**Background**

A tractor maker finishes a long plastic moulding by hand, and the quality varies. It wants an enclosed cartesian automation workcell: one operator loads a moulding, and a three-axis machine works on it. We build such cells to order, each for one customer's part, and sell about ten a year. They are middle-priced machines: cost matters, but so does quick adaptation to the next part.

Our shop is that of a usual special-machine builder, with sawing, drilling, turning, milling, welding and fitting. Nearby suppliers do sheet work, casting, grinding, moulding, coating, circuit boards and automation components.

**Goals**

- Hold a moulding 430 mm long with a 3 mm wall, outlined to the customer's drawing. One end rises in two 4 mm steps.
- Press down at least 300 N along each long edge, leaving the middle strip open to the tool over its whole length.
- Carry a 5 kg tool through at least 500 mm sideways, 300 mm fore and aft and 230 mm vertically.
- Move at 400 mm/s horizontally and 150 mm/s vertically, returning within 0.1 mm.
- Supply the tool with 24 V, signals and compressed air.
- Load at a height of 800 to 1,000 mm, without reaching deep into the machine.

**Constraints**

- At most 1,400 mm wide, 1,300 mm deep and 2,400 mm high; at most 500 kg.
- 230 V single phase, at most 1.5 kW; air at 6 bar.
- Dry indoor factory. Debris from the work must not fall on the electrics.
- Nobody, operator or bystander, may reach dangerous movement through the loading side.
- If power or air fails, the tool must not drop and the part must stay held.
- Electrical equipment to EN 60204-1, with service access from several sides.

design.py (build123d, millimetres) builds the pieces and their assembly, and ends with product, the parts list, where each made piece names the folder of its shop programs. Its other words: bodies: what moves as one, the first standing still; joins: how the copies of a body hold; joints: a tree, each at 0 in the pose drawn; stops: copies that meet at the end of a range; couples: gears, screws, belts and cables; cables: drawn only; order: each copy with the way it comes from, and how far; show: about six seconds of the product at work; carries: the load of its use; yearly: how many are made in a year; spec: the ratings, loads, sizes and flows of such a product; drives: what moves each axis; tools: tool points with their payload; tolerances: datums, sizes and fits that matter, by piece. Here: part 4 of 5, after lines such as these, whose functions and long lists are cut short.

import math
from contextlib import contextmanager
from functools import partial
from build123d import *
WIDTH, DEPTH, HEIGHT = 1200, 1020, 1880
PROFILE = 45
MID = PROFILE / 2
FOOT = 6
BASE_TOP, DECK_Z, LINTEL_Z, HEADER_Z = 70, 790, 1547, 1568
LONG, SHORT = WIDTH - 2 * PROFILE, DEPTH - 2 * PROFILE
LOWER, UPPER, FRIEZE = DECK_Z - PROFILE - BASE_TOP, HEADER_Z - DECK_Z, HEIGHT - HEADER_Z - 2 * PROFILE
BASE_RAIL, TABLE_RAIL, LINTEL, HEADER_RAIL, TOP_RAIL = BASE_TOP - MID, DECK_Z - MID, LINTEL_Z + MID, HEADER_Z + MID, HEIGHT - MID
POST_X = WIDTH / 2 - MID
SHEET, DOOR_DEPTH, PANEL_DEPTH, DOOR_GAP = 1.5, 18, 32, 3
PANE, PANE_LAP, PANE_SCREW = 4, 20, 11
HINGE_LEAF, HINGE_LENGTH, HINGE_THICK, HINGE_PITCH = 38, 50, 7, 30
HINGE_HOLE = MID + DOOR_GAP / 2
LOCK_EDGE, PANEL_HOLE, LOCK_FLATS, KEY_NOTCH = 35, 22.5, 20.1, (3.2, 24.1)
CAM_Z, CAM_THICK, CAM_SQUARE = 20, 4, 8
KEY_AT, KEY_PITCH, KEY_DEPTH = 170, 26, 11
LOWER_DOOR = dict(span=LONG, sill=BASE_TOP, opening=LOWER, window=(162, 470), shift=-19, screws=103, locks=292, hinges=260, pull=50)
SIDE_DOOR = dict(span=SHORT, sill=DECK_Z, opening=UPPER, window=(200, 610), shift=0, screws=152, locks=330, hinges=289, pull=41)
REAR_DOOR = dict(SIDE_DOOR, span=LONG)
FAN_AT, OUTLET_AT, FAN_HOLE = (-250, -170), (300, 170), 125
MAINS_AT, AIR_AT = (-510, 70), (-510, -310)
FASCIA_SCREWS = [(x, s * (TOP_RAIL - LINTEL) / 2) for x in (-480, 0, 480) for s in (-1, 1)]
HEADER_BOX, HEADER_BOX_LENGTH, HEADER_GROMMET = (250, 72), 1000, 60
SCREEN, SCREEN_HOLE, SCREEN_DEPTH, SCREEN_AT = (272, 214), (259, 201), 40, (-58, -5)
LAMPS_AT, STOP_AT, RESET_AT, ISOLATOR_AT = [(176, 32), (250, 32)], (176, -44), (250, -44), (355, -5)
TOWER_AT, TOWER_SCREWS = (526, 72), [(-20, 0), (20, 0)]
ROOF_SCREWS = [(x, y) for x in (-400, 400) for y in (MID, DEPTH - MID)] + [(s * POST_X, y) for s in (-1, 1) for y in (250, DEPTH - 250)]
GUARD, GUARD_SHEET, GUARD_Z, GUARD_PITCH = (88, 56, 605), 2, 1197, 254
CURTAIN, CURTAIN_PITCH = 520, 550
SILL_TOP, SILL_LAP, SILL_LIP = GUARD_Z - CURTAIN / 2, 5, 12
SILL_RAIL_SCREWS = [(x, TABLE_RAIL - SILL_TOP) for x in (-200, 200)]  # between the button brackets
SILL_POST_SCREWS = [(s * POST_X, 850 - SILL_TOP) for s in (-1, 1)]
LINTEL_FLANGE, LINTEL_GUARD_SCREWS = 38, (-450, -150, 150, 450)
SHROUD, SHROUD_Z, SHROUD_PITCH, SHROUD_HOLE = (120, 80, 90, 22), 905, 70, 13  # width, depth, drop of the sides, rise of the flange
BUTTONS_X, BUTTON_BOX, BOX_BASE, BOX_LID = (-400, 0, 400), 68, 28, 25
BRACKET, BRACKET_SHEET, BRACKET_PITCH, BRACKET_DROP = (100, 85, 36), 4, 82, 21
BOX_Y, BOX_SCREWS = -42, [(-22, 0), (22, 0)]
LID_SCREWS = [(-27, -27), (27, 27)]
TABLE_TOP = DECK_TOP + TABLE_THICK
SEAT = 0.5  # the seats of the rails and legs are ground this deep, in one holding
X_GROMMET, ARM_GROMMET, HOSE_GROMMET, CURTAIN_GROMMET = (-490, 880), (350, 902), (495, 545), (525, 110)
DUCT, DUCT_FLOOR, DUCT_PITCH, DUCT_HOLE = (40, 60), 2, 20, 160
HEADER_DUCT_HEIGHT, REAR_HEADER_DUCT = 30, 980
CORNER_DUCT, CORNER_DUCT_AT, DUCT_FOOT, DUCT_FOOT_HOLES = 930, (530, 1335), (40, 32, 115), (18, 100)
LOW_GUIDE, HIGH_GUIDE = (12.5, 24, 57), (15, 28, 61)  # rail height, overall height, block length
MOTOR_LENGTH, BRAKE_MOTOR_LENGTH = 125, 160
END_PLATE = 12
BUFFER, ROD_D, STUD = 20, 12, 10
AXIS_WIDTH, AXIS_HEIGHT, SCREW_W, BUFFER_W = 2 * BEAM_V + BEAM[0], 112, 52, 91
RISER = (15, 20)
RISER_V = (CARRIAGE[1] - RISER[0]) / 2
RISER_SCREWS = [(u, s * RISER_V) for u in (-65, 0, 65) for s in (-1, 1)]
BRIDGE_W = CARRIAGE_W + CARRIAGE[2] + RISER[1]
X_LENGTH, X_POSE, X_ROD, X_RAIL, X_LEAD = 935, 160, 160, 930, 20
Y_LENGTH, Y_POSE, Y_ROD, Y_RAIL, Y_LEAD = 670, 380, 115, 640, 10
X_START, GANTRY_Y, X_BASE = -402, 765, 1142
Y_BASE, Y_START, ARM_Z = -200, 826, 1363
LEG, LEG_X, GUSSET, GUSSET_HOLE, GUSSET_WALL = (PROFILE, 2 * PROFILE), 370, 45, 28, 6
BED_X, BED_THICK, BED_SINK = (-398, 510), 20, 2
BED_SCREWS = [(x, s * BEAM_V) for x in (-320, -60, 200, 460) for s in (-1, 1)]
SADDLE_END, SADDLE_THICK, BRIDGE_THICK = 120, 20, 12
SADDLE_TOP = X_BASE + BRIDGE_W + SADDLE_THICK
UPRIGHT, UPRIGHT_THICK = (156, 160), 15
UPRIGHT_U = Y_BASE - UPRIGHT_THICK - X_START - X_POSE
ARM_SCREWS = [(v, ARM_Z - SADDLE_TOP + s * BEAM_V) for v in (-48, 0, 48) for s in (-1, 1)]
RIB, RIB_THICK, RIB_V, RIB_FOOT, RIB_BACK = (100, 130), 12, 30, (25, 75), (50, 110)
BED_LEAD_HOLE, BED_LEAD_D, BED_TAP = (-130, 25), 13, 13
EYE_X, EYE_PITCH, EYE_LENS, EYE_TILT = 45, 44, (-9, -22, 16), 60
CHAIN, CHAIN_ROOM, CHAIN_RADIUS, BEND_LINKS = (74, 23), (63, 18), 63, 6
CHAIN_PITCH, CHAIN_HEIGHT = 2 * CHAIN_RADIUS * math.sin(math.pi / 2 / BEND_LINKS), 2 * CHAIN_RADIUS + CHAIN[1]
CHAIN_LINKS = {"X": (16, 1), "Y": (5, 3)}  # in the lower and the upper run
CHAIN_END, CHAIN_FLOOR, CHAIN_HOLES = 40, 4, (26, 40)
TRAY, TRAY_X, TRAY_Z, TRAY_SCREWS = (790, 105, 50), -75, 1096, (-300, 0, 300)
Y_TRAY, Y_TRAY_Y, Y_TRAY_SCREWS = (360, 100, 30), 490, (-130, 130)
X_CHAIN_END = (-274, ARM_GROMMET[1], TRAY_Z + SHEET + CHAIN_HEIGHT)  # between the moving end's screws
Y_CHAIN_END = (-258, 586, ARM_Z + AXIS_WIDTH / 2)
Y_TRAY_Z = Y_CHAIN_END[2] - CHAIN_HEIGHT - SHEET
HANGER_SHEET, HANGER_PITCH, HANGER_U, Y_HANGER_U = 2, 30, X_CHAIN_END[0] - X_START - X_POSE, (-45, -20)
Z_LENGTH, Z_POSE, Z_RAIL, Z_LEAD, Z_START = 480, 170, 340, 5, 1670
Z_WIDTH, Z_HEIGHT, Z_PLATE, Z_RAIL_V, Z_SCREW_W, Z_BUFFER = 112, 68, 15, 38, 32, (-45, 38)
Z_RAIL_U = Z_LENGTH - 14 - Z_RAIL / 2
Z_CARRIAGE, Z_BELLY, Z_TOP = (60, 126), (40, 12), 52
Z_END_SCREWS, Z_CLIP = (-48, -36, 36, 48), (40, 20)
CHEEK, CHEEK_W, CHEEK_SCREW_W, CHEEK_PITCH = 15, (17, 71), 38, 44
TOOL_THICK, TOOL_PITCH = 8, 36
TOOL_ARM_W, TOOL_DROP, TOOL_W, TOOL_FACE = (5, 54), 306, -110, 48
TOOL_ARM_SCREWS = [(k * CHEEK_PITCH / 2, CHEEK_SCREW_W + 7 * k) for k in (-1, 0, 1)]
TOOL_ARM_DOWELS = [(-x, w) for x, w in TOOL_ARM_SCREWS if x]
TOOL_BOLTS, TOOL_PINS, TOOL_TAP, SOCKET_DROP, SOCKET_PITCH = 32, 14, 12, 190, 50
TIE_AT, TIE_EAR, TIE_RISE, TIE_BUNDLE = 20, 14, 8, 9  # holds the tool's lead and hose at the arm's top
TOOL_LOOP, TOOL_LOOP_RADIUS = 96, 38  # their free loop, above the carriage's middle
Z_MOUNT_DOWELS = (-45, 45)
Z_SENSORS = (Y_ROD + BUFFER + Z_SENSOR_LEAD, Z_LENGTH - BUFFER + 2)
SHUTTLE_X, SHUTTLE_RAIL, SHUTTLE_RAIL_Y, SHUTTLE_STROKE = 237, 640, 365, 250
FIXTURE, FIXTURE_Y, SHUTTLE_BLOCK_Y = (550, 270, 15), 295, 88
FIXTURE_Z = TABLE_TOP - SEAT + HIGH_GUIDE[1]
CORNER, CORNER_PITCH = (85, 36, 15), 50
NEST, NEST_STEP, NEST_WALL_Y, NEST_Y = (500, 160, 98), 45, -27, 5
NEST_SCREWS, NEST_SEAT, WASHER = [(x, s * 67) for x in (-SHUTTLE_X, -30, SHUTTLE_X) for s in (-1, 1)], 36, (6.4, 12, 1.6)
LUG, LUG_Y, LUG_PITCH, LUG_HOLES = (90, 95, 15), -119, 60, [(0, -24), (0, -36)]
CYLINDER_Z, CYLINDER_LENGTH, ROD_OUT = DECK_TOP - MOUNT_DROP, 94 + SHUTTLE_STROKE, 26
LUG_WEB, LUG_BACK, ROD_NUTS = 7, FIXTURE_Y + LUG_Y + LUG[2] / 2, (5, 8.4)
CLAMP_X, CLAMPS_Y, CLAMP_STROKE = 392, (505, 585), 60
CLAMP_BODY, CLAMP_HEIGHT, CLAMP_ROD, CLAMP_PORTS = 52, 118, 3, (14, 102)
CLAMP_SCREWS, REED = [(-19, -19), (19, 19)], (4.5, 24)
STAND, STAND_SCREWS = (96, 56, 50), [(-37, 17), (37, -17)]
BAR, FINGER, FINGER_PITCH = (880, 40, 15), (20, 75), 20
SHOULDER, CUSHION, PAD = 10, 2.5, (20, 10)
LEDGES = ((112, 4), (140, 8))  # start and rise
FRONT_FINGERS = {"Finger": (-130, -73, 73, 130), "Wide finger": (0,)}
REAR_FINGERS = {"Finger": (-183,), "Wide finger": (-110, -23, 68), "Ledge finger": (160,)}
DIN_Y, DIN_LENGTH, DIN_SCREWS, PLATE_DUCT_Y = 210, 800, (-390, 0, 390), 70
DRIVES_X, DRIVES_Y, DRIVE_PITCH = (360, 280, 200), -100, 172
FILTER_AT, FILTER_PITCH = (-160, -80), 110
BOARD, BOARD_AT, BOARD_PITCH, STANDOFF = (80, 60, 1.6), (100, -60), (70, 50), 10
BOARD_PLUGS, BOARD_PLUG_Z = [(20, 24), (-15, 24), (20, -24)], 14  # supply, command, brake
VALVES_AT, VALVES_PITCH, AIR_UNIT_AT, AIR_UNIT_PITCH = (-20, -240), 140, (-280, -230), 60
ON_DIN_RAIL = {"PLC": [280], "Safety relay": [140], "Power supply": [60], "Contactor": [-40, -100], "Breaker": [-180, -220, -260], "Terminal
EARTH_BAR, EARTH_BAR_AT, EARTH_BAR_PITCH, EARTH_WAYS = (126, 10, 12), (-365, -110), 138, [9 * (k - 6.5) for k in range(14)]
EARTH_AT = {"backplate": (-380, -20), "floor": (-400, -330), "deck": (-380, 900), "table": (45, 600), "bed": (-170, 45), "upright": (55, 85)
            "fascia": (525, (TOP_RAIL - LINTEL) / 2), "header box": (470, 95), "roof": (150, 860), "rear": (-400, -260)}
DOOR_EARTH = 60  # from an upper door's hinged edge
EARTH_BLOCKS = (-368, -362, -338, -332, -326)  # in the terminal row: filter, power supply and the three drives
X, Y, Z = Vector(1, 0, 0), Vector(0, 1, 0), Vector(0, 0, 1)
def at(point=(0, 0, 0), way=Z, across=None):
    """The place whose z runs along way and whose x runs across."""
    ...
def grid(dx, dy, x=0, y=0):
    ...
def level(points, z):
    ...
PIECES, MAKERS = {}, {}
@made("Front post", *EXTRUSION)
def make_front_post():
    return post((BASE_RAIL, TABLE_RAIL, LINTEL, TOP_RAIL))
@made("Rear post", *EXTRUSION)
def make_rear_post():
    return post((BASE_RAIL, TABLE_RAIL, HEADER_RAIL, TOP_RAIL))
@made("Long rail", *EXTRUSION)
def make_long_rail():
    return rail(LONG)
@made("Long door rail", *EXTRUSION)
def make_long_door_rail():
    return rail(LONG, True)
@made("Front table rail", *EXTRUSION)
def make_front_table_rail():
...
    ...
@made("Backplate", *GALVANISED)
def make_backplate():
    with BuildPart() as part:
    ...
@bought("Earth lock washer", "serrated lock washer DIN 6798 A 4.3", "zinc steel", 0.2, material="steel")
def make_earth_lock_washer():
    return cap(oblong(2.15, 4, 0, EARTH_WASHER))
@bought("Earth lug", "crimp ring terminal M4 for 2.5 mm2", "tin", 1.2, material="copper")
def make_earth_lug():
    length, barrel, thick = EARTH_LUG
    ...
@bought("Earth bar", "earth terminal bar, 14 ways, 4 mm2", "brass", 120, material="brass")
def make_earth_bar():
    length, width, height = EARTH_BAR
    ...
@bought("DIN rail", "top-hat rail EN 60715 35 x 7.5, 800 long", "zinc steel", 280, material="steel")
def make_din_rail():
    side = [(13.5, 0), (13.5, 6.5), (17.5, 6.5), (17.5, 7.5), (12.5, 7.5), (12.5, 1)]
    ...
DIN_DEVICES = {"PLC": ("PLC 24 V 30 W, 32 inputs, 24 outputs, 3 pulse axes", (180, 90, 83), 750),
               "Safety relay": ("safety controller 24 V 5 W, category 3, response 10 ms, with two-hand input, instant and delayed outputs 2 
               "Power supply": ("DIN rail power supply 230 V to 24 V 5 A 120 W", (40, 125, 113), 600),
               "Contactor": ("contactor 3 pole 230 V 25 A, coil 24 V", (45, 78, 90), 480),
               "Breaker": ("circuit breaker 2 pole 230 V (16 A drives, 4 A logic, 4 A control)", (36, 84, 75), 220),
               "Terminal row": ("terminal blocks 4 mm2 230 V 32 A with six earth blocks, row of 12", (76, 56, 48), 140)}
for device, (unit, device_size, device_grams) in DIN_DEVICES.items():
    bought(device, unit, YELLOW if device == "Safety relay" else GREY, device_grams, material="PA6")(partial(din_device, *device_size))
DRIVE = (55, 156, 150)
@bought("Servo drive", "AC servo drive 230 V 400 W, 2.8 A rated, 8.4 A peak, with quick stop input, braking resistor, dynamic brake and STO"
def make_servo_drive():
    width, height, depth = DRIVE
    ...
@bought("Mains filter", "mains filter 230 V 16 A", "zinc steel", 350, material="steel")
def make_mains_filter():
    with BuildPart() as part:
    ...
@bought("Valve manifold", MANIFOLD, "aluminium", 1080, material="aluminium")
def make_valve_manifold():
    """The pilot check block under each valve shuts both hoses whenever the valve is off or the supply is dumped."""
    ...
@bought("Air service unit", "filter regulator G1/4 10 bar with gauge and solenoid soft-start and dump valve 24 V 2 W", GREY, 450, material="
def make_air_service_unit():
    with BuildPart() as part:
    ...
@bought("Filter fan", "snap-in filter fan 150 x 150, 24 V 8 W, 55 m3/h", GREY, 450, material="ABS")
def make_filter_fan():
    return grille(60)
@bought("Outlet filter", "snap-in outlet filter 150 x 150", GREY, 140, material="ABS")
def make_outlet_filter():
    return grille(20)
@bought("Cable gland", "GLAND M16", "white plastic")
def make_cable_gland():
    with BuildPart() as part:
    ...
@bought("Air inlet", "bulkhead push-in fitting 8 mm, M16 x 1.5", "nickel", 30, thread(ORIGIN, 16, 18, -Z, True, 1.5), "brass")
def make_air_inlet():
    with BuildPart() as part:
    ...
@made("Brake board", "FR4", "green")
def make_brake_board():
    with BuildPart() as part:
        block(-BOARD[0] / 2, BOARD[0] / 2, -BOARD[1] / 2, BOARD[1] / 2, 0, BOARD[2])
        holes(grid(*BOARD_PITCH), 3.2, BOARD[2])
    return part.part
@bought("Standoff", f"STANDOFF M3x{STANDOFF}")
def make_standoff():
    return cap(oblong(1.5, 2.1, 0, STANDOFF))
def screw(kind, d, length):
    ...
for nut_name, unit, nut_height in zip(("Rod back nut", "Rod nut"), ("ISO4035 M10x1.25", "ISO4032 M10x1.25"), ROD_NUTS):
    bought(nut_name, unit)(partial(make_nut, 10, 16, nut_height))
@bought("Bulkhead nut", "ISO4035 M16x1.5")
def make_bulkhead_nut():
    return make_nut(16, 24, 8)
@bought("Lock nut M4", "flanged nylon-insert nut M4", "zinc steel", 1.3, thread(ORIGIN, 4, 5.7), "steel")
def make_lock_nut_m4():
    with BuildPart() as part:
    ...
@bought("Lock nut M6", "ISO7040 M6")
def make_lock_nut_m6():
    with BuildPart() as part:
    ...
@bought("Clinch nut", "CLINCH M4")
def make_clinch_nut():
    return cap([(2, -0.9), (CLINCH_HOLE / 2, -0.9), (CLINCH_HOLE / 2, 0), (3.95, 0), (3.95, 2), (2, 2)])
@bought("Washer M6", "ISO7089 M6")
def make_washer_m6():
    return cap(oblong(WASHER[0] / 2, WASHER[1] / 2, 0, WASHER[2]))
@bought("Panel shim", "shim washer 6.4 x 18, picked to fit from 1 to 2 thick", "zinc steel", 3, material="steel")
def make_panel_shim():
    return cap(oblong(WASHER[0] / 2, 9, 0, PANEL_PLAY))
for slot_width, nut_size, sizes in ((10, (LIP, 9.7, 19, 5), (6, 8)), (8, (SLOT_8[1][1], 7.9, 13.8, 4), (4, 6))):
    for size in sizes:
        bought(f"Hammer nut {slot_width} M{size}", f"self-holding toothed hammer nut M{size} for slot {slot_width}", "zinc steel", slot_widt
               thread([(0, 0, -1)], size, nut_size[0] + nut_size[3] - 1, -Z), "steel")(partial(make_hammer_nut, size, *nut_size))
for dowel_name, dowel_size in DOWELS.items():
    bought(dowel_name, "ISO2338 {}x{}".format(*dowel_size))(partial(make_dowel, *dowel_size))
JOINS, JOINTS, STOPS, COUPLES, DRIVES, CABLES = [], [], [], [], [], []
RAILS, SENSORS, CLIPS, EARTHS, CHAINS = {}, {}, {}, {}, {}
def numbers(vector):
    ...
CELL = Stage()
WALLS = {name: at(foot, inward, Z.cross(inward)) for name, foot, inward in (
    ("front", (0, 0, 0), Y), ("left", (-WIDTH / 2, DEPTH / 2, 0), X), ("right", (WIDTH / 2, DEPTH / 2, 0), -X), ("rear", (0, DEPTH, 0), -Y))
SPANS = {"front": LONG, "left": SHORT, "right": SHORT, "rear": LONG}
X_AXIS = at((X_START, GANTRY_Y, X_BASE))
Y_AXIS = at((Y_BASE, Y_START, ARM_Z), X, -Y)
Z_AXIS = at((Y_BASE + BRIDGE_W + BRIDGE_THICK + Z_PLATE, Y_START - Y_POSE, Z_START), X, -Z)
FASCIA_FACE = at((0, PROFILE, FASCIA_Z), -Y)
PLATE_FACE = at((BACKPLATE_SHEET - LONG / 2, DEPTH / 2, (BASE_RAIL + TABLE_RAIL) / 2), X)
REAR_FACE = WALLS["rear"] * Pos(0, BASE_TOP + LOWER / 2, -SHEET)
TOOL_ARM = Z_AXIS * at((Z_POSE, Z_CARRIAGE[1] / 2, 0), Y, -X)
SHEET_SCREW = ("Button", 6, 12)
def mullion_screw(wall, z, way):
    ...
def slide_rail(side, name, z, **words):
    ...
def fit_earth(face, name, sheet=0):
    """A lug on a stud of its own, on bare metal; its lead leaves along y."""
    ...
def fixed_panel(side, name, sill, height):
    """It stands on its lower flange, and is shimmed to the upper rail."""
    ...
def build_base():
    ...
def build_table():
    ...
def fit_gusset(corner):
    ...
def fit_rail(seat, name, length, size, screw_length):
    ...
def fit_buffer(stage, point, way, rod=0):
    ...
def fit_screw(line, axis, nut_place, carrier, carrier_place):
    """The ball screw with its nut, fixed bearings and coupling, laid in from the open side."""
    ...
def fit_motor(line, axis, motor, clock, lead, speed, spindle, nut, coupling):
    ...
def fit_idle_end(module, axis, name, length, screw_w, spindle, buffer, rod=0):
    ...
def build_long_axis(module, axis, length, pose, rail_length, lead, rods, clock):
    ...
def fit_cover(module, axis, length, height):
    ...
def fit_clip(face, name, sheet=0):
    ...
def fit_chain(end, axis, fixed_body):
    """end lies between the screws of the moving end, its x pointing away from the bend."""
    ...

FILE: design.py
def build_gantry():
    bed = CELL.on(Pos(0, GANTRY_Y, X_BASE - BED_THICK))
    with bed.aside("bed", Z, 40) as bench:
        bench.fit("Gantry bed")
        fit_earth(bench.on(at(EARTH_AT["bed"], -Z, Y)), "bed")
    bed.screws(("Countersunk", 10, 40), level(BED_LEGS, BED_THICK))
    for s in (-1, 1):
        fit_gusset(bed.on(at((s * (LEG_X - MID), MID, 0), -Z, X * -s)))
    trough = CELL.on(Pos(TRAY_X, GANTRY_Y + AXIS_WIDTH / 2, TRAY_Z))
    trough.fit("Cable tray", way=Z)
    trough.screws(SHEET_SCREW, [(x, SHEET, TRAY_SCREW_Z) for x in TRAY_SCREWS], Y)
    fit_clip(trough.on(Pos(*TRAY_CLIP, SHEET)), "tray", SHEET)
    eye = bed.on(at((EYE_X, -AXIS_WIDTH / 2, BED_THICK / 2), -Y))
    eye.fit("Part sensor", way=Z)
    eye.screws(("Button", 4, 10), level(grid(EYE_PITCH, 0), 2))

    with CELL.on(X_AXIS).aside("X axis", Z, 760) as module:
        build_long_axis(module, "X", X_LENGTH, X_POSE, X_RAIL, X_LEAD, (0, X_ROD), 0)
        module.hammer_nuts([(x - X_START, v, 0) for x, v in BED_SCREWS], -Z, X, 6, 8)
    bed.screws(("Countersunk", 6, 25), level(BED_SCREWS, BED_SINK), -Z, then=[Z * -70, Y * 400])
    saddle = CELL.on(X_AXIS * Pos(X_POSE, 0, BRIDGE_W), "X carriage")
    saddle.fit("Riser", *[Pos(0, s * RISER_V, -RISER[1]) for s in (-1, 1)], way=Z)
    upright_place = at((UPRIGHT_U, 0, SADDLE_THICK), X)
    with saddle.aside("arm bracket", Z) as bench:
        upright = bench.on(upright_place)
        post_plate = upright.fit("Arm upright")
        bench.dowels("Plate dowel", level(SADDLE_DOWELS, SADDLE_THICK), post_plate, -Z)
        fit_earth(upright.on(at(EARTH_AT["upright"], -Z, Y)), "upright")
        bench.fit("Arm rib", *[at((UPRIGHT_U, s * RIB_V, SADDLE_THICK), Y, -X) for s in (-1, 1)], way=-X)
        upright.screws(("Cap", 6, 20), level(RIB_SCREWS, UPRIGHT_THICK - 7))
        bench.fit("Saddle", way=-Z)
        bench.screws(("Cap", 6, 20), level(SADDLE_SCREWS, 11), -Z)
    saddle.screws(("Cap", 6, 35), level(RISER_SCREWS, 5), then=[Z * 25, X * 60, Z * 600])
    fit_clip(saddle.on(at((*SADDLE_CLIP, SADDLE_THICK), Z, Y)), "saddle")
    hanger = CELL.on(Pos(X_CHAIN_END), "X carriage")
    fit_chain(hanger, "X", "cabinet")
    hanger.screws(SHEET_SCREW, HANGER_SCREWS, Y, then=[Z * 640])

    with CELL.on(Y_AXIS, "X carriage").aside("Y axis", -Y, 620) as module:
        build_long_axis(module, "Y", Y_LENGTH, Y_POSE, Y_RAIL, Y_LEAD, (Y_ROD, 0), -90)
        module.hammer_nuts([(Y_START - GANTRY_Y - v, ARM_Z - SADDLE_TOP - w, 0) for v, w in ARM_SCREWS], -Z, X, 6, 8)
    saddle.on(upright_place).screws(("Cap", 6, 16), level(ARM_SCREWS, 6), -Z)
    saddle.on(upright_place).dowels("Arm dowel", level(ARM_PINS, UPRIGHT_THICK), post_plate, -Z)
    trough = CELL.on(at((Y_BASE, Y_TRAY_Y, Y_TRAY_Z), Z, Y), "X carriage")
    trough.hammer_nuts([(x, 0, Y_TRAY_SCREW_Z) for x in Y_TRAY_SCREWS], Y, X, 6, 8)
    trough.fit("Y cable tray", way=Y)
    trough.screws(("Button", 6, 8), [(x, SHEET, Y_TRAY_SCREW_Z) for x in Y_TRAY_SCREWS], Y)
    bridge = CELL.on(Y_AXIS * Pos(Y_POSE, 0, BRIDGE_W), "Y carriage")
    bridge.fit("Riser", *[Pos(0, s * RISER_V, -RISER[1]) for s in (-1, 1)], way=Z)
    plate = bridge.fit("Bridge plate", way=Z)
    bridge.screws(("Cap", 6, 35), level(RISER_SCREWS, 5))
    bridge.dowels("Plate dowel", [(0, u, BRIDGE_THICK) for u in Z_MOUNT_DOWELS], plate)
    hanger = CELL.on(at(Y_CHAIN_END, Z, Y), "Y carriage")
    fit_chain(hanger, "Y", "X carriage")
    hanger.screws(("Button", 4, 10), level(Y_HANGER_SCREWS, Y_HANGER_STEP + HANGER_SHEET))
    build_z_axis()


def build_z_axis():
    slide = CELL.on(Z_AXIS, "Y carriage")
    with slide.aside("Z axis", Z) as module:
        line_place = at((0, 0, Z_SCREW_W), X)
        carriage, line = module.on(Pos(Z_POSE, 0), "Z carriage"), module.on(line_place)
        module.fit("Z base")
        fit_earth(module.on(at((*EARTH_AT["slide"], -Z_PLATE), -Z, -X)), "slide")
        for s in (-1, 1):
            fit_rail(module.on(Pos(Z_RAIL_U, s * Z_RAIL_V)), "Z rail", Z_RAIL, LOW_GUIDE, 14)
        carriage.fit("Guide block", *[Pos(p) for p in Z_BLOCKS], way=X, travel=Z_RAIL + 30)
        module.fit("Limit sensor", *[Pos(u, 0) for u in Z_SENSORS], way=Z)
        module.screws(("Cap", 4, 12), [(u, 0, 5) for u in Z_SENSORS])
        module.fit("Z motor plate", at(way=-X, across=-Y), way=Z)
        near = fit_buffer(module, (0, *Z_BUFFER), X, Y_ROD)
        train = fit_screw(line, "Z", at((0, 0, Z_POSE + Z_CARRIAGE[0] / 2), -Z), "Z carriage", line_place.inverse() * Pos(Z_POSE, 0))
        carriage.screws(("Cap", 4, 25), level(block_screws(Z_BLOCKS), Z_TOP - 8))
        far = fit_idle_end(module, "Z", "Z idle plate", Z_LENGTH, Z_SCREW_W, train[0], Z_BUFFER)
        module.screws(("Cap", 5, 20), level(Z_BASE_SCREWS, 5.5 - Z_PLATE), -Z)
        fit_motor(line, "Z", "Brake servo", 0, Z_LEAD, 220, *train)
        fit_clip(module.on(at((*Z_CLIP, -Z_PLATE), -Z, -X)), "slide")
    slide.screws(("Cap", 6, 20), level(Z_MOUNT_SCREWS, -6))
    fit_cover(slide, "Z", Z_LENGTH, Z_HEIGHT)
    carriage = slide.on(Pos(Z_POSE, 0), "Z carriage")
    cheek, arm = carriage.on(at((0, -Z_CARRIAGE[1] / 2, 0), -Y)), CELL.on(TOOL_ARM, "Z carriage")
    cheek.fit("Z cheek", way=Z)
    cheek.screws(("Cap", 5, 20), level(grid(CHEEK_PITCH, 0, 0, CHEEK_SCREW_W), CHEEK - 5.5))
    arm.dowels("Dowel", TOOL_ARM_DOWELS, "Z carriage-1")
    with arm.aside("tool arm", Z, 40) as bench:
        bench.fit("Tool arm")
        socket = bench.on(at((-SOCKET_DROP, TOOL_ARM_W[0], CHEEK / 2), -Y))
        socket.fit("Tool socket", way=Z)
        socket.screws(("Button", 4, 10), level(grid(SOCKET_PITCH, 0), 2))
        tie = bench.on(at(TIE_HOLE, -Y))
        tie.fit("Lead clip", way=Z)
        tie.screws(("Button", 4, 10), [(0, 0, 2)])
    arm.screws(("Countersunk", 5, 25), level(TOOL_ARM_SCREWS, CHEEK))
    carriage.fit("Tool plate", Pos(0, 0, CHEEK_W[1]), way=Z)
    carriage.screws(("Cap", 4, 12), level(TOOL_SCREWS, CHEEK_W[1] + TOOL_THICK - 4.5))
    reach = BUFFER + Z_CARRIAGE[0] / 2
    slide.on(Pos(Z_POSE, 0, Z_SCREW_W)).joint("Z", "slide", "Z carriage", -X, (Z_POSE - Y_ROD - reach, Z_POSE - Z_LENGTH + reach),
                                              [("Z carriage-1", near), ("Z carriage-1", far)])


def build_fixture():
    for s in (-1, 1):
        fit_rail(CELL.on(at((s * SHUTTLE_X, SHUTTLE_RAIL_Y, TABLE_TOP - SEAT), Z, Y)), "Shuttle rail", SHUTTLE_RAIL, HIGH_GUIDE, 20)
    shuttle, top = CELL.on(Pos(0, FIXTURE_Y, FIXTURE_Z), "shuttle"), FIXTURE[2]
    for y in (SHUTTLE_BLOCK_Y, -SHUTTLE_BLOCK_Y):
        shuttle.fit("Shuttle block", *[at((s * SHUTTLE_X, y, -HIGH_GUIDE[1]), Z, Y) for s in (-1, 1)], way=-Y, travel=420)
    lug = shuttle.on(at((0, LUG_Y, 0), -Y))
    lug.fit("Shuttle lug", path=[Z * 30, Y * 100])
    lug.fit("Rod nut", Pos(0, CYLINDER_Z - FIXTURE_Z, LUG_WEB - LUG[2] / 2), path=[Z * 20, Y * 100])
    shuttle.fit("Fixture plate", way=Z)
    shuttle.screws(("Cap", 4, 12), level(block_screws(SHUTTLE_BLOCKS), top - 8))
    shuttle.screws(("Cap", 6, 20), level(grid(LUG_PITCH, 0, 0, LUG_Y), top - 7))
    shuttle.fit("Corner block", *[Pos(*p, top) for p in CORNERS], way=Z)
    shuttle.screws(("Cap", 6, 20), level(CORNER_SCREWS, top + CORNER[2] - 7))
    nest = shuttle.on(Pos(0, NEST_Y, top))
    nest.fit("Nest", way=Z)
    nest.fit("Washer M6", *[Pos(*p, NEST_SEAT) for p in NEST_SCREWS], way=Z, travel=70)
    nest.fit(screw("Cap", 6, 50), *[Pos(*p, NEST_SEAT + WASHER[2]) for p in NEST_SCREWS], way=Z, travel=120)
    for name, y, lift, fingers in zip(("front clamp", "rear clamp"), CLAMPS_Y, (CLAMP_STROKE, 0), (FRONT_FINGERS, REAR_FINGERS)):
        rod_top = STAND[2] + CLAMP_HEIGHT + CLAMP_ROD + lift
        for s in (-1, 1):
            seat = CELL.on(at((s * CLAMP_X, y, TABLE_TOP), Z, X * s))
            with seat.aside("clamp cylinder", Z) as bench:
                bench.fit("Cylinder stand")
                barrel, rod, *_ = bench.put(bench.copies("Clamp cylinder", Pos(0, 0, STAND[2])) + bench.on(body=name).copies("Clamp piston rod", Pos(0, 0, rod_top))
                                           + bench.copies("Clamp reed switch", *[Pos(Z * STAND[2] + p) for p in CLAMP_REEDS]), Z)
                bench.screws(("Cap", 6, 50), level(CLAMP_SCREWS, 11), -Z)
            seat.screws(("Cap", 8, 50), level(STAND_SCREWS, STAND[2] - 12))
        bar, ends = CELL.on(Pos(0, y, TABLE_TOP + rod_top + CUSHION), name), grid(2 * CLAMP_X, 0)
        bar.nuts("Bar cushion", level(ends, -CUSHION))
        with bar.aside("clamp bar", Z, 90) as bench:
            bench.fit(name.capitalize() + " bar")
            for kind, places in fingers.items():
                tip = FINGER[1] - LEDGES[-1][1] * (kind == "Ledge finger")
                bench.fit(kind, *[at((x, 0, 0), -Y) for x in places], way=-Z)
                bench.fit("Finger pad", *[at((x, 0, -tip), -Z) for x in places], way=-Z)
            bench.screws(("Countersunk", 5, 30), level(finger_screws(fingers), BAR[2]))
        bar.nuts("Bar cushion", level(ends, BAR[2]))
        bar.fit("Shoulder screw", *[Pos(*p, -CUSHION) for p in ends], way=Z)
        seat.joint(name, "slide", name, Z, (-lift, CLAMP_STROKE - lift), [(rod, barrel)] * 2)
        DRIVES.append({"joint": name, "by": [barrel, rod], "rated": 1260, "peak": 1260, "speed": 150})


def fit_operator(face, name, point, sheet):
    with face.on(Pos(point)).aside(name.lower(), Z, 50) as unit:
        unit.put(unit.copies(name) + unit.copies(name + " cap"))
    face.fit("Panel nut", at((*point, -sheet), -Z), way=-Z, travel=45)


def build_header():
    slide_rail("front", "Long rail", LINTEL)
    for side, name in (("left", "Side door rail"), ("right", "Side door rail"), ("rear", "Long door rail")):
        slide_rail(side, name, HEADER_RAIL, cbore=Y)
        mullion_screw(CELL.on(WALLS[side]), HEADER_RAIL, Y)
    for side, span in SPANS.items():
        slide_rail(side, "Long rail" if span == LONG else "Side rail", TOP_RAIL)
    face = CELL.on(FASCIA_FACE)
    face.hammer_nuts(FASCIA_SCREWS, -Z, X)
    with face.aside("fascia", path=[Z * -50, Y * 340]) as bench:
        bench.fit("Fascia", Pos(0, 0, -SHEET))
        fit_earth(bench.on(at((*EARTH_AT["fascia"], -SHEET), -Z)), "fascia", SHEET)
        screen = bench.on(Pos(SCREEN_AT))
        JOINS.append([*screen.put(screen.copies("Screen glass") + screen.copies("Touch screen"), Z, 50), "glue"])
        screen.fit("Screen clamp", *[at(p, Z, X * math.copysign(1, p[0])) for p in SCREEN_SCREWS], way=-Z)
        screen.screws(("Button", 4, 10), [Vector(p) - Z * 2 for p in SCREEN_SCREWS], -Z)
        for name, point in [("Pilot lamp", p) for p in LAMPS_AT] + [("Stop button", STOP_AT), ("Reset button", RESET_AT)]:
            fit_operator(bench, name, point, SHEET)
        isolator = bench.on(Pos(ISOLATOR_AT))
        isolator.put(isolator.copies("Isolator plate") + isolator.copies("Isolator knob"), Z)
        isolator.fit("Isolator switch", at((0, 0, -SHEET), -Z), way=-Z)
        isolator.screws(("Button", 4, 12), level(ISOLATOR_SCREWS, -SHEET - 3), -Z)
    with face.on(Pos(0, 0, -SHEET - HEADER_BOX[1])).aside("header box", path=[Z * -70, Y * 340]) as bench:
        box, end = bench.fit("Header box"), bench.on(at((HEADER_BOX_LENGTH / 2, 0, HEADER_BOX[1] / 2), X))
        fit_earth(bench.on(at(EARTH_AT["header box"], -Z, Y)), "header box", SHEET)
        end.fit("Cable gland", Pos(ISOLATOR_AT[1], 0), way=Z)
        end.nuts("Bulkhead nut", [(ISOLATOR_AT[1], 0, -SHEET)], -Z)
        end.fit("Grommet", Pos(HEADER_GROMMET, 0, -SHEET), way=Z, join=(box, "snap"))
    face.screws(SHEET_SCREW, level(FASCIA_SCREWS, -2 * SHEET), -Z, then=[Z * -100, Y * 400])
    for side in ("left", "right", "rear"):
        fixed_panel(side, "Rear header panel" if side == "rear" else "Side header panel", HEADER_Z + PROFILE, FRIEZE)
    fit_duct(CELL.on(WALLS["rear"] * at((*CORNER_DUCT_AT, PROFILE), Z, Y)), "Corner duct", CORNER_DUCT_SCREWS[1:], CORNER_DUCT_SCREWS[:1])


def fit_duct(run, name, on_rail, on_foot=()):
    run.hammer_nuts(on_rail, Z, Y if on_foot else X)
    trunking = run.fit(name, way=Z)
    run.screws(SHEET_SCREW, level([*on_rail, *on_foot], DUCT_FLOOR), then=[Z * 50])
    if on_foot:
        run.nuts("Lock nut M6", level(on_foot, -SHEET), -Z)
    run.fit(name + " lid", way=Z, join=(trunking, "snap"))


def build_roof():
    for side in ("left", "right", "rear"):
        fit_duct(CELL.on(WALLS[side] * Pos(0, TOP_RAIL, PROFILE)), "Rear header duct" if side == "rear" else "Side header duct", DUCT_SCREWS)
    top = CELL.on(Pos(0, 0, HEIGHT))
    top.hammer_nuts(ROOF_SCREWS[:4], Z, X)
    top.hammer_nuts(ROOF_SCREWS[4:], Z, Y)
    with top.aside("roof", Z) as bench:
        bench.fit("Roof")
        fit_earth(bench.on(at(EARTH_AT["roof"], -Z, -X)), "roof", SHEET)
        tower = bench.on(Pos(*TOWER_AT, SHEET))
        tower.put(tower.copies("Tower light") + [c for k, name in enumerate([*TIERS, "Tower cap"]) for c in tower.copies(name, Pos(0, 0, 118 + 40 * k))], Z)
        tower.screws(("Button", 4, 10), level(TOWER_SCREWS, -SHEET), -Z)
    top.screws(SHEET_SCREW, level(ROOF_SCREWS, SHEET))


def build_front():
    for s in (-1, 1):
        jamb = CELL.on(at((s * LONG / 2, MID, GUARD_Z), X * -s))
        jamb.hammer_nuts(grid(0, CURTAIN_PITCH), Z, Y)
        jamb.fit("Light curtain", way=Z)
        jamb.screws(SHEET_SCREW, level(grid(0, CURTAIN_PITCH), 2))
        guard, points = CELL.on(at((s * POST_X, -GUARD_SHEET, GUARD_Z), Y, X * -s)), [(0, k * GUARD_PITCH) for k in (-1, 0, 1)]
        guard.hammer_nuts(level(points, GUARD_SHEET), -Z, Y)
        guard.fit("Curtain guard", path=[X * 15, Z * -70])
        guard.screws(("Cap", 6, 12), points, -Z)
    sill, lintel = CELL.on(at((0, 0, SILL_TOP), -Y)), CELL.on(at((0, 0, LINTEL_Z), -Y))
    sill.hammer_nuts(SILL_RAIL_SCREWS, Z, X)
    sill.hammer_nuts(SILL_POST_SCREWS, Z, Y)
    sill.fit("Sill guard", way=Z)
    sill.screws(SHEET_SCREW, level(SILL_RAIL_SCREWS + SILL_POST_SCREWS, GUARD_SHEET))
    lintel.hammer_nuts([(x, 0, -MID) for x in LINTEL_GUARD_SCREWS], -Y, X)
    lintel.fit("Lintel guard", path=[Y * -1, Z * 60])
    lintel.screws(SHEET_SCREW, [(x, -GUARD_SHEET, -MID) for x in LINTEL_GUARD_SCREWS], -Y, then=[Y * -100, Z * 100])
    for x in BUTTONS_X:
        shelf = CELL.on(Pos(x, 0, TABLE_RAIL - BRACKET_DROP))
        shelf.hammer_nuts(level(grid(BRACKET_PITCH, 0), BRACKET_DROP), -Y, X)
        shelf.fit("Button bracket", way=-Y)
        shelf.screws(("Cap", 6, 12), level(grid(BRACKET_PITCH, 0, 0, -BRACKET_SHEET), BRACKET_DROP), -Y)
        box = shelf.on(Pos(0, BOX_Y, BRACKET_SHEET))
        box.fit("Gland box" if x > 0 else "Button box", way=Z)
        box.screws(("Button", 4, 8), level(BOX_SCREWS, 3))
        if x > 0:
            box.fit("Cable gland", at((BUTTON_BOX / 2, 0, BRACKET_DROP - BRACKET_SHEET), X), way=X)
        lid = box.on(Pos(0, 0, BOX_BASE))
        with lid.aside("box lid", Z, 50) as bench:
            bench.fit("Button box lid")
            fit_operator(bench.on(Pos(0, 0, BOX_LID)), "Start button" if x else "Stop button", (0, 0), 3)
        lid.screws(("Cap", 4, 25), level(LID_SCREWS, BOX_LID - 9))
    for x in BUTTONS_X[::2]:
        hood = CELL.on(Pos(x, -GUARD_SHEET, SHROUD_Z))
        hood.fit("Button shroud", way=-Y, travel=100)
        hood.screws(("Button", 4, 10), level(grid(SHROUD_PITCH, 0, 0, -GUARD_SHEET), SHROUD_HOLE), -Y)
        hood.fit("Lock nut M4", *[at(p, Y) for p in level(grid(SHROUD_PITCH, 0, 0, GUARD_SHEET), SHROUD_HOLE)], path=[Y * 8, Z * 40, Y * -100])

def hang_doors(side, name, pane, kind):
    wall, (width, height), middle = CELL.on(WALLS[side]), door_size(kind), kind["sill"] + kind["opening"] / 2
    wall.hammer_nuts(level(grid(0, HINGE_PITCH, 0, middle), PROFILE), Z, Y)
    catch = wall.fit("Door catch", Pos(0, middle), way=Z, travel=55)
    wall.screws(("Button", 6, 16), level(grid(0, HINGE_PITCH, 0, middle), PROFILE + 6))
    for number, s in enumerate((-1, 1), 1):
        body = f"{side} door {number}"
        opening = wall.on(at((s * (MID + DOOR_GAP + width / 2), middle, 0), Z, X * -s))
        pins = [Pos(-(width + DOOR_GAP) / 2, k * kind["hinges"], -HINGE_THICK) for k in (-1, 1)]
        frame_holes, door_holes = ([p for pin in pins for p in grid(0, HINGE_PITCH, pin.position.X + k * HINGE_HOLE, pin.position.Y)] for k in (-1, 1))
        if kind is not LOWER_DOOR:
            head = wall.on(Pos(s * KEY_AT, HEADER_Z, PROFILE))
            head.hammer_nuts(SWITCH_SCREWS, Z, X)
            head.put(head.copies("Door switch") + head.copies("Door switch lid"), Z)
            head.screws(SHEET_SCREW, level(SWITCH_SCREWS, 2))
        opening.hammer_nuts(frame_holes, -Z, Y)
        with opening.aside("door", -Z) as bench:
            leaf = bench.on(body=body)
            sheet = leaf.fit(name)
            leaf.fit(pane, Pos(0, 0, SHEET), way=Z)
            leaf.screws(("Button", 4, 12), pane_screws(kind), -Z)
            leaf.nuts("Lock nut M4", level(pane_screws(kind), SHEET + PANE))
            leaf.fit("Door pull", Pos(width / 2 - kind["pull"], 0), way=-Z, join=(sheet, "snap"))
            for pin in pins:
                hinge = leaf.put(leaf.copies("Hinge door leaf", pin) + bench.copies("Hinge frame leaf", pin), -Z)
            leaf.screws(("Countersunk", 6, 16), level(door_holes, -HINGE_THICK), -Z)
            leaf.nuts("Lock nut M6", level(door_holes, SHEET))
            if kind is LOWER_DOOR:
                fit_earth(leaf.on(at((SHEET - width / 2, 0, KEY_DEPTH), X)), body, SHEET)
            else:
                key = leaf.on(at((key_place(kind), -s * (height / 2 - SHEET), KEY_DEPTH), Y * s, X * -s))
                key.fit("Switch key", way=Z, travel=15)
                key.screws(("Button", 4, 6), level(grid(KEY_PITCH, 0), -SHEET), -Z)
                fit_earth(leaf.on(at((DOOR_EARTH - width / 2, -s * (height / 2 - SHEET), KEY_DEPTH), Y * s, X * -s)), body, SHEET)
            barrels = {}
            for place, k in (("top", -s), ("bottom", s)):
                seat, cam_body = Pos(width / 2 - LOCK_EDGE, k * kind["locks"]), f"{body} {place} lock"
                barrels[cam_body] = seat, Y * -k * 70, leaf.put(leaf.on(body=cam_body).copies("Lock spindle", seat) + leaf.copies("Lock housing", seat), -Z)
                leaf.fit("Lock body nut", seat * Pos(0, 0, SHEET), way=Z)
        opening.screws(("Countersunk", 6, 16), level(frame_holes, -HINGE_THICK), -Z)
        locks = {}
        for cam_body, (seat, clear, pair) in barrels.items():
            lock, tongue = opening.on(seat, body), opening.on(seat, cam_body)
            tongue.fit("Lock cam", path=[Z * 3, X * -30, clear, Z * 35, X * 30])
            tongue.screws(SHEET_SCREW, [(0, 0, CAM_Z + CAM_THICK)], then=[clear, Z * 30])
            lock.joint(cam_body, "hinge", cam_body, Z, (0, 90), [pair] * 2, holds_by=pair)
            locks[cam_body] = 90
        opening.on(pins[0]).joint(body, "hinge", body, Y, (0, 180), [(sheet, catch), hinge], after=locks, holds_by="hand")


def fit_strips():
    def strip(side, name, point, along, host):
        CELL.on(WALLS[side]).fit(name, at(point, along, along.cross(Z)), way=-Z, travel=10, join=(host, "snap"))

    low, high = UPPER_HINGES_Z
    for z in (BASE_RAIL, LINTEL, TOP_RAIL):
        strip("front", "Long strip", (0, z), X, RAILS["front", z])
    strip("front", "Lower mullion strip", (0, BASE_TOP + LOWER / 2), Y, "Lower mullion-1")
    for s in (-1, 1):
        strip("front", "Lower hinge strip", (s * POST_X, BASE_TOP + LOWER / 2), Y, RAILS[s < 0, False])
    for k, side in enumerate(("left", "right", "rear")):
        for z in (HEADER_RAIL, TOP_RAIL) if side == "rear" else (BASE_RAIL, TABLE_RAIL, HEADER_RAIL, TOP_RAIL):
            strip(side, "Long strip" if side == "rear" else "Side strip", (0, z), X, RAILS[side, z])
        strip(side, "Upper mullion strip", (0, (low + high) / 2), Y, f"Upper mullion-{k + 1}")
        for x in (-SPANS[side] / 2 - MID, SPANS[side] / 2 + MID):
            corner = CELL.on(WALLS[side]).point((x, 0))
            for name, z in (("Post foot strip", FOOT + STRIPS["Post foot strip"] / 2), ("Upper hinge strip", (low + high) / 2),
                            ("Post head strip", HEIGHT - STRIPS["Post head strip"] / 2)):
                strip(side, name, (x, z), Y, RAILS[corner.X > 0, corner.Y > DEPTH / 2])


build_base()
build_table()
build_fixture()
build_gantry()
build_header()
hang_doors("left", "Side door", "Upper window", SIDE_DOOR)
hang_doors("right", "Side door", "Upper window", SIDE_DOOR)
hang_doors("rear", "Rear door", "Upper window", REAR_DOOR)
build_roof()
build_front()
fit_strips()
for bright in ("Cap screw M6x12", "Countersunk screw M6x16"):  # on the guards and the hinges
    PIECES[bright]["finish"] = "zinc steel"

# ---------------------------------------------------------------- cables and hoses
# 230 V, 16 A: mains cord, terminal row, isolator (32 A), then three breakers.
#   Breaker 1, 16 A: filter, both contactors in series, power stage of the three drives (2.8 A each, 8.4 A peak).
#   Breaker 2, 4 A: logic of the drives.  Breaker 3, 4 A: power supply.
#   X, Y and Z motor and encoder: drives 1, 2 and 3, by a 4 x 0.75 mm2 (with earth) and a screened cable each; Y and Z run in the energy chains.
#   Earth, 2.5 mm2: terminal row, earth bar, and a lead each to backplate, floor, lower panels and doors, deck, table, bed, arm and Z slide.
#   The filter, the power supply and each drive have a lead to an earth block of their own in the terminal row; the motors' earth cores end on the drives.
#   A second bar in the header takes fascia, header box, roof, header panels and upper doors. Toothed hammer nuts bond the frame and the drip pan.
# 24 V, 5 A from the power supply: PLC 1.3 A, safety relay 0.2 A, fan 0.35 A, and through these the brake board 0.45 A, the tool 0.5 A and the rest, 1.7 A.
#   PLC: pulse trains to the drives, six limit sensors, ten reed switches, part sensor, tool socket, screen, lamps, tower light, valves.
#   The tool arm reaches down among the clamps, so the PLC holds keep-out zones round both clamp bars, their cylinders, hoses and leads, the nest's walls and the part sensor.
#   An X or Y limit sensor trips 16 mm or more before the buffer and brakes its axis to a creep, which takes 6 mm; the encoder's soft limit ends the stroke.
#   The upper Z sensor trips on the carriage 4 mm before the buffer, the lower on the nut's flange 8 mm before it.
#   Safety relay, two stop groups, both of category 1 (EN 60204-1):
#     Light curtain: quick stop of the drives at peak torque and valves off at once; Z brake's supply off after 30 ms, STO after 100 ms. Mains and air stay on.
#     Stop buttons and six door switches: the same, and then both contactors and the dump valve drop until reset.
#     Curtain 8 ms, relay 10 ms, drive 4 ms and braking X from 500 mm/s 22 ms make 44 ms; ISO 13855 then asks 100 mm, and the arm's end lies 121 behind the beams.
#     The sill and lintel guards close the front below and above the beams. Valves and drives also run only while both start buttons are held (ISO 13851); letting go stops them as the curtain does.
#   Z brake: the safety relay's output and the brake board's relay, which drive 3 switches, lie in series; either lets the brake grip.
# Air, 6 bar: inlet, service unit with soft start and dump valve, valve manifold, two hoses to each cylinder and one to the tool socket.
#   With a valve off or the air dumped, its pilot checks keep both chambers full: the clamp or shuttle stays where it is, and restarts against back pressure.
# The tool's lead and hose are tied to the tool arm's top, and reach the clip on the Y hanger in a free loop that takes the whole Z stroke.
POWER, SIGNAL, LEAD, BLUE_LINE, EARTH = "black rubber", "#3b3f46 plastic", "#7d7d80 plastic", "#1668d0 plastic", "#9fbe1e plastic"
UNDER_DECK = DECK_Z - 80


def cable(d, finish, *way, bend=None):
    """A run through corners, rounded to its bend radius. A body's name among them holds for those that follow, and a number is the next corner's radius."""
    body, radius, corners = "cabinet", None, []
    for item in way:
        if isinstance(item, str):
            body = item
        elif isinstance(item, (int, float)):
            radius = item
        elif not corners or (Vector(item) - corners[-1][1]).length > 0.01:
            corners.append((body, Vector(item), radius or bend or 4 * d))
            radius = None
    through = []
    for k, ((first, a, near), (second, b, far)) in enumerate(zip(corners, corners[1:])):
        heading, cuts = (b - a).normalized(), [k > 0, k < len(corners) - 2]
        room = (b - a).length / max(sum(cuts), 1)
        for owner, point in ((first, a + heading * min(near, room) * cuts[0]), (second, b - heading * min(far, room) * cuts[1])):
            if not through or (Vector(through[-1][1]) - point).length > 0.01:
                through.append([owner, numbers(point), numbers(heading)])
    CABLES.append({"d": d, "finish": finish, "through": through})


def on_plate(x, y, z):
    return CELL.on(PLATE_FACE).point((x, y, z))


def terminal(device, x, side):
    return x, DIN_Y + side * DIN_DEVICES[device][1][1] / 2


def wire(start, end, z, finish=POWER, run=PLATE_DUCT_Y, d=4):
    """On the backplate: through the duct, or over the top of the DIN rail's devices."""
    cable(d, finish, *[on_plate(*p, z) for p in (start, (start[0], run), (end[0], run), end)], bend=3.2 * d)


def down_to(hole, device, x, z=25):
    """From a hole in the deck to the upper terminals of a device."""
    end = on_plate(*terminal(device, x, 1), z)
    return [(*hole, UNDER_DECK), (end.X, end.Y, UNDER_DECK), end]


def down_to_drive(hole, k, encoder):
    socket = on_plate(DRIVES_X[k] + (14 if encoder else -14), DRIVES_Y - 42, DRIVE[2] + 12)
    return [(*hole, UNDER_DECK), (socket.X + 150, hole[1] - 60, UNDER_DECK - 40), (socket.X + 80, hole[1] - 60, socket.Z), socket + X * 80, socket]


def to_earth_bar(spot, k, z=UNDER_DECK):
    """From a spot in the base, at the level z, to way k of the earth bar."""
    way = on_plate(EARTH_BAR_AT[0] + EARTH_WAYS[k], EARTH_BAR_AT[1], EARTH_BAR[2] - 2)
    return [(*spot, z), (way.X + 70, way.Y, z), way + X * 70, way]


def ring(k, count, radius):
    return radius * math.cos(2 * math.pi * k / count), radius * math.sin(2 * math.pi * k / count)

def wire_backplate():
    over, drive_top, filter_top = DIN_Y + 85, DRIVES_Y + DRIVE[1] / 2, FILTER_AT[1] + 45
    gland, block_in = CELL.on(REAR_FACE).point(MAINS_AT), terminal("Terminal row", -350, -1)
    cable(10, POWER, (gland.X, DEPTH + 250, 5), (gland.X, DEPTH + 90, 5), gland + Y * 90, gland - Y * 10)
    cable(10, POWER, gland - Y * 10, (gland.X, 80, gland.Z), on_plate(-430, 145, 25), on_plate(block_in[0], 145, 25), on_plate(*block_in, 25), bend=32)
    *_, front, way = to_earth_bar((0, 0), 6)
    cable(3, EARTH, on_plate(*terminal("Terminal row", -320, -1), 25), on_plate(-320, PLATE_DUCT_Y - 45, 25), front + Z * 50, front, way)
    earthed = [(FILTER_AT[0], filter_top), terminal("Power supply", 60, -1), *[(x, drive_top) for x in DRIVES_X]]
    for k, (x, end) in enumerate(zip(EARTH_BLOCKS, earthed)):
        start, slot, lane = terminal("Terminal row", x, -1), DUCT_PITCH * round(x / DUCT_PITCH), PLATE_DUCT_Y + 4
        cable(3, EARTH, *[on_plate(*p, 13 + 4 * k) for p in (start, (x, start[1] - 20), (slot, start[1] - 60), (slot, lane), (end[0], lane), end)])
    for k, x in enumerate(ON_DIN_RAIL["Breaker"]):
        wire(terminal("Terminal row", -310, 1), terminal("Breaker", x, 1), 14 + 6 * k, run=over)
    wire(terminal("Breaker", -180, -1), (-180, filter_top), 20)
    wire((-140, filter_top), terminal("Contactor", -100, -1), 20)
    wire(terminal("Contactor", -100, 1), terminal("Contactor", -40, 1), 30, run=over)
    wire(terminal("Breaker", -260, -1), terminal("Power supply", 60, -1), 34, run=PLATE_DUCT_Y + 8)
    for k, x in enumerate(DRIVES_X):
        wire(terminal("Contactor", -40, -1), (x + 20, drive_top), 15 + 5 * k)
        wire(terminal("Breaker", -220, -1), (x, drive_top), 30 + 5 * k, run=PLATE_DUCT_Y - 13)
        wire(terminal("Safety relay", 160, -1), (x - 20, drive_top), 21 + 12 * k, BLUE_LINE, PLATE_DUCT_Y - 9, 3)
        socket = on_plate(x + 14, DRIVES_Y + 15, DRIVE[2] + 12)
        cable(6, LEAD, socket, socket + X * 35, on_plate(x + 4, DIN_Y - 20, DRIVE[2] + 47), on_plate(x + 4, DIN_Y - 20, DIN_DEVICES["PLC"][1][2]))
    for k, (device, x) in enumerate((("PLC", 200), ("Safety relay", 115))):
        wire(terminal("Power supply", 70, 1), terminal(device, x, 1), 45 + 6 * k, BLUE_LINE, over, 3)
    wire(terminal("Safety relay", 160, -1), terminal("PLC", 220, -1), 25, BLUE_LINE, d=3)
    for k, x in enumerate((-60, -120)):
        wire(terminal("Safety relay", 120, -1), terminal("Contactor", x, -1), 20 + 5 * k, BLUE_LINE, PLATE_DUCT_Y + 7, 3)
    valves = [terminal("PLC", 240, -1), (240, PLATE_DUCT_Y + 10), (160, PLATE_DUCT_Y + 10), (160, VALVES_AT[1] - 20), (VALVES_AT[0] + 63, VALVES_AT[1] - 20)]
    cable(4, LEAD, *[on_plate(*p, 30) for p in valves], bend=13)
    cable(3, BLUE_LINE, *[on_plate(*p, 15) for p in (terminal("Safety relay", 160, -1), *valves[-2:])])
    dump = [terminal("Safety relay", 140, -1), (140, PLATE_DUCT_Y - 9), (-220, PLATE_DUCT_Y - 9), (-220, AIR_UNIT_AT[1] + 12), (AIR_UNIT_AT[0] + 40, AIR_UNIT_AT[1] + 12)]
    cable(3, BLUE_LINE, *[on_plate(*p, 38) for p in dump], bend=10)
    supply, command = (on_plate(BOARD_AT[0] + x, BOARD_AT[1] + y, BOARD_PLUG_Z) for x, y in BOARD_PLUGS[:2])
    cable(3, BLUE_LINE, on_plate(*terminal("Safety relay", 120, -1), BOARD_PLUG_Z), supply)
    cable(3, BLUE_LINE, on_plate(DRIVES_X[2] - 10, drive_top, 70), on_plate(DRIVES_X[2] - 10, drive_top + 30, 70), command + Z * 45, command)
    fan = CELL.on(REAR_FACE).point((*FAN_AT, 60))
    cable(4, POWER, fan, fan - Y * 40, *down_to((fan.X, fan.Y - 40), "Power supply", 50))


# The strands of the loom and their diameters, as they lie side by side in the chains
STRANDS = {"Z motor": 6, "Y motor": 6, "slide": 3, "upright": 3, "Z brake": 4, "tool air": 4, "tool": 5,
           "Y sensor 0": 3, "Y sensor 1": 3, "Z sensor 0": 3, "Z sensor 1": 3, "Y encoder": 5, "Z encoder": 5}


def wire_gantry():
    def sockets(axis_place, screw_w, length, clock):
        motor = CELL.on(axis_place * at((-END_PLATE, 0, screw_w), X) * Rot(0, 0, clock))
        return [motor.point((42, 0, z)) for z in motor_sockets(length)]

    def under_bed(k, x):
        """Tied along the bed's rear edge, and down beside the loom."""
        y, z, (a, b) = GANTRY_Y + 56 + 4 * k, X_BASE - BED_THICK - 8, ring(k + 14, 22, 12.3)
        hole = (ARM_GROMMET[0] + a, ARM_GROMMET[1] + b)
        return [(x, y, z), (hole[0] - 10, y, z), (*hole, X_BASE - 200)], hole

    for k, socket in enumerate(sockets(X_AXIS, SCREW_W, MOTOR_LENGTH, 0)):
        hole = (X_GROMMET[0] + 5 - 10 * k, X_GROMMET[1])
        cable(6 - k, (POWER, SIGNAL)[k], socket, (socket.X, hole[1], socket.Z), (*hole, DECK_Z + 120), *down_to_drive(hole, 0, k))
    for k, point in enumerate(SENSORS["X"]):
        start = CELL.on(X_AXIS).point(point) + Vector(0, -SENSOR[2] / 2, -SENSOR[0] / 2)
        drop = (BED_LEAD_HOLE[0] - 2 + 4 * k, GANTRY_Y + BED_LEAD_HOLE[1])
        run, hole = under_bed(k, drop[0] + 60)
        cable(3, LEAD, start, (start.X, start.Y, X_BASE + 14), (*drop, X_BASE + 14), (*drop, X_BASE - 34), *run, *down_to(hole, "PLC", 212 + 8 * k))
    run, hole = under_bed(2, EYE_X)
    cable(3, LEAD, (EYE_X, GANTRY_Y - AXIS_WIDTH / 2, run[0][2]), *run, *down_to(hole, "PLC", 228))
    run, hole = under_bed(3, BED_LEAD_HOLE[0] + 40)
    cable(3, EARTH, *EARTHS["bed"], *run, *to_earth_bar(hole, 10))

    def bundled(name):
        k = list(STRANDS).index(name)
        return ring(k, 12, 8) if k else (0, 0)

    def through_chain(axis, name):
        """From beyond the moving end, round the bend, to beyond the fixed end."""
        chain, k = CHAINS[axis], list(STRANDS).index(name)
        lane = sum(d + 0.7 for d in list(STRANDS.values())[:k]) + STRANDS[name] / 2 + 0.8 - CHAIN_ROOM[0] / 2
        (lower, upper), low, high = (count * CHAIN_PITCH + CHAIN_END + 26 for count in CHAIN_LINKS[axis]), CHAIN[1] / 2, CHAIN_HEIGHT - CHAIN[1] / 2
        return [chain.point((upper, lane, high + 48)), chain.point((upper, lane, high)), CHAIN_RADIUS, chain.point((-CHAIN_RADIUS, lane, high)),
                CHAIN_RADIUS, chain.point((-CHAIN_RADIUS, lane, low)), chain.body, chain.point((lower, lane, low))]

    def strand(name, finish, start, tail, joins):
        """A strand joins the loom at the hanger's clip, at the saddle's clip or at the X chain, and leaves it under the deck."""
        a, b = bundled(name)
        hanger, saddle, foot = CLIPS["hanger"] + Vector(0, a, b), CLIPS["saddle"] + Vector(a, 0, b), CLIPS["tray"] + Vector(0, a, b)
        hole = (ARM_GROMMET[0] + b, foot.Y)
        legs = {"hanger": [hanger + X * 40, hanger - X * 35, *through_chain("Y", name)], "saddle": [saddle - Y * 70, saddle + Y * 110],
                "chain": [*through_chain("X", name), foot - X * 18, (*hole, foot.Z)]}
        way = [point for leg in list(legs)[list(legs).index(joins):] for point in legs[leg]]
        cable(STRANDS[name], finish, *start, *way, *tail(hole))

    for k, (name, socket) in enumerate(zip(("Y motor", "Y encoder"), sockets(Y_AXIS, SCREW_W, MOTOR_LENGTH, -90))):
        strand(name, (POWER, SIGNAL)[k], ["X carriage", socket, socket - X * 44], partial(down_to_drive, k=1, encoder=k), "chain")
    for k, point in enumerate(SENSORS["Y"]):
        start, back = CELL.on(Y_AXIS).point(point) + Vector(-SENSOR[0] / 2, 0, SENSOR[2] / 2), Y_BASE - 6 - 4 * k
        way = ["X carriage", start, (back, start.Y, start.Z), (back, GANTRY_Y - 98, start.Z), (Y_BASE - 100, GANTRY_Y - 90, start.Z)]
        strand(f"Y sensor {k}", LEAD, way, partial(down_to, device="PLC", x=236 + 8 * k), "saddle")
    strand("upright", EARTH, EARTHS["upright"], partial(to_earth_bar, k=11), "chain")

    def down_slide(name, z=Z_START + 30):
        """Through the clip on the back of the Z base."""
        clip = CLIPS["slide"] + Vector(bundled(name))
        return ["Y carriage", (clip.X, clip.Y, z), clip - Z * 80]

    power, encoder = sockets(Z_AXIS, Z_SCREW_W, BRAKE_MOTOR_LENGTH, 0)
    brake = on_plate(BOARD_AT[0] + BOARD_PLUGS[2][0], BOARD_AT[1] + BOARD_PLUGS[2][1], BOARD_PLUG_Z)

    def to_brake(hole):
        return [(*hole, UNDER_DECK), (brake.X + 200, brake.Y, UNDER_DECK), brake + Vector(200, 0, -40), brake - Z * 40, brake]

    for name, finish, socket, tail in (("Z motor", POWER, power + Z * 3, partial(down_to_drive, k=2, encoder=False)),
                                       ("Z encoder", SIGNAL, encoder, partial(down_to_drive, k=2, encoder=True)), ("Z brake", POWER, power - Z * 5, to_brake)):
        strand(name, finish, ["Y carriage", socket, socket + Y * 40, socket + Vector(-60, 40, -20), *down_slide(name)], tail, "hanger")
    slide, arm = CELL.on(Z_AXIS), CELL.on(TOOL_ARM)
    outlets = ([(Z_SENSORS[0] - SENSOR[1] / 2, 0, 4), (Z_SENSORS[0] - SENSOR[1], 0, 4)], [(Z_SENSORS[1] + 11, SENSOR[0] / 2, 4)])  # round the rail's ends
    for k, outlet in enumerate(outlets):
        u, edge, back = outlet[-1][0], Z_WIDTH / 2 + 4, -9 - 4 * k
        way = [*outlet, (u, edge, 4), (u + 30 - 60 * k, edge, back), (185 + 10 * k, edge, back), (190, edge + 10, -35)]
        strand(f"Z sensor {k}", LEAD, ["Y carriage", *map(slide.point, way)], partial(down_to, device="PLC", x=252 + 8 * k), "hanger")
    strand("slide", EARTH, EARTHS["slide"], partial(to_earth_bar, k=12), "hanger")
    for name, finish, w, z, tail in (("tool", LEAD, 13, 5, partial(down_to, device="PLC", x=204)), ("tool air", BLUE_LINE, 8, 11, partial(to_valve, k=3, port=0))):
        start, lane = arm.point((18 - SOCKET_DROP, TOOL_ARM_W[0] - w, z)), math.copysign(TIE_BUNDLE - STRANDS[name], z - CHEEK / 2) / 2
        tie, crest = (arm.point((x, TOOL_ARM_W[0] - TIE_RISE, CHEEK / 2 + lane)) for x in (TIE_AT, TOOL_LOOP))
        foot = CLIPS["hanger"] + Vector(40 + 2 * TOOL_LOOP_RADIUS, *bundled(name))
        way = ["Z carriage", start, tie, "Y carriage", TOOL_LOOP_RADIUS, crest, TOOL_LOOP_RADIUS, (foot.X, foot.Y, crest.Z), TOOL_LOOP_RADIUS, foot]
        strand(name, finish, way, tail, "hanger")


def in_header(side, u, k):
    """Lane k of the duct on a top rail, at u along that wall."""
    across, deep = (-11, 14) if k == 0 else (-3 + 5.5 * (k % 4), 6 + 5.5 * (k // 4 % 4))
    return CELL.on(WALLS[side]).point((u, TOP_RAIL + across, PROFILE + deep))


def into_header(side, u, k):
    """Up through the duct's slot at u."""
    wall = CELL.on(WALLS[side])
    return [wall.point((u, z, PROFILE + HEADER_DUCT_HEIGHT / 2)) for z in (TOP_RAIL - 60, in_header(side, u, k).Z)]


def to_rear(side, k):
    """Along a side duct, and round the corner into the rear one."""
    s = {"left": 1, "right": -1, "rear": 0}[side]
    return [in_header(side, s * 410, k), in_header("rear", -s * 520, k)] if s else []
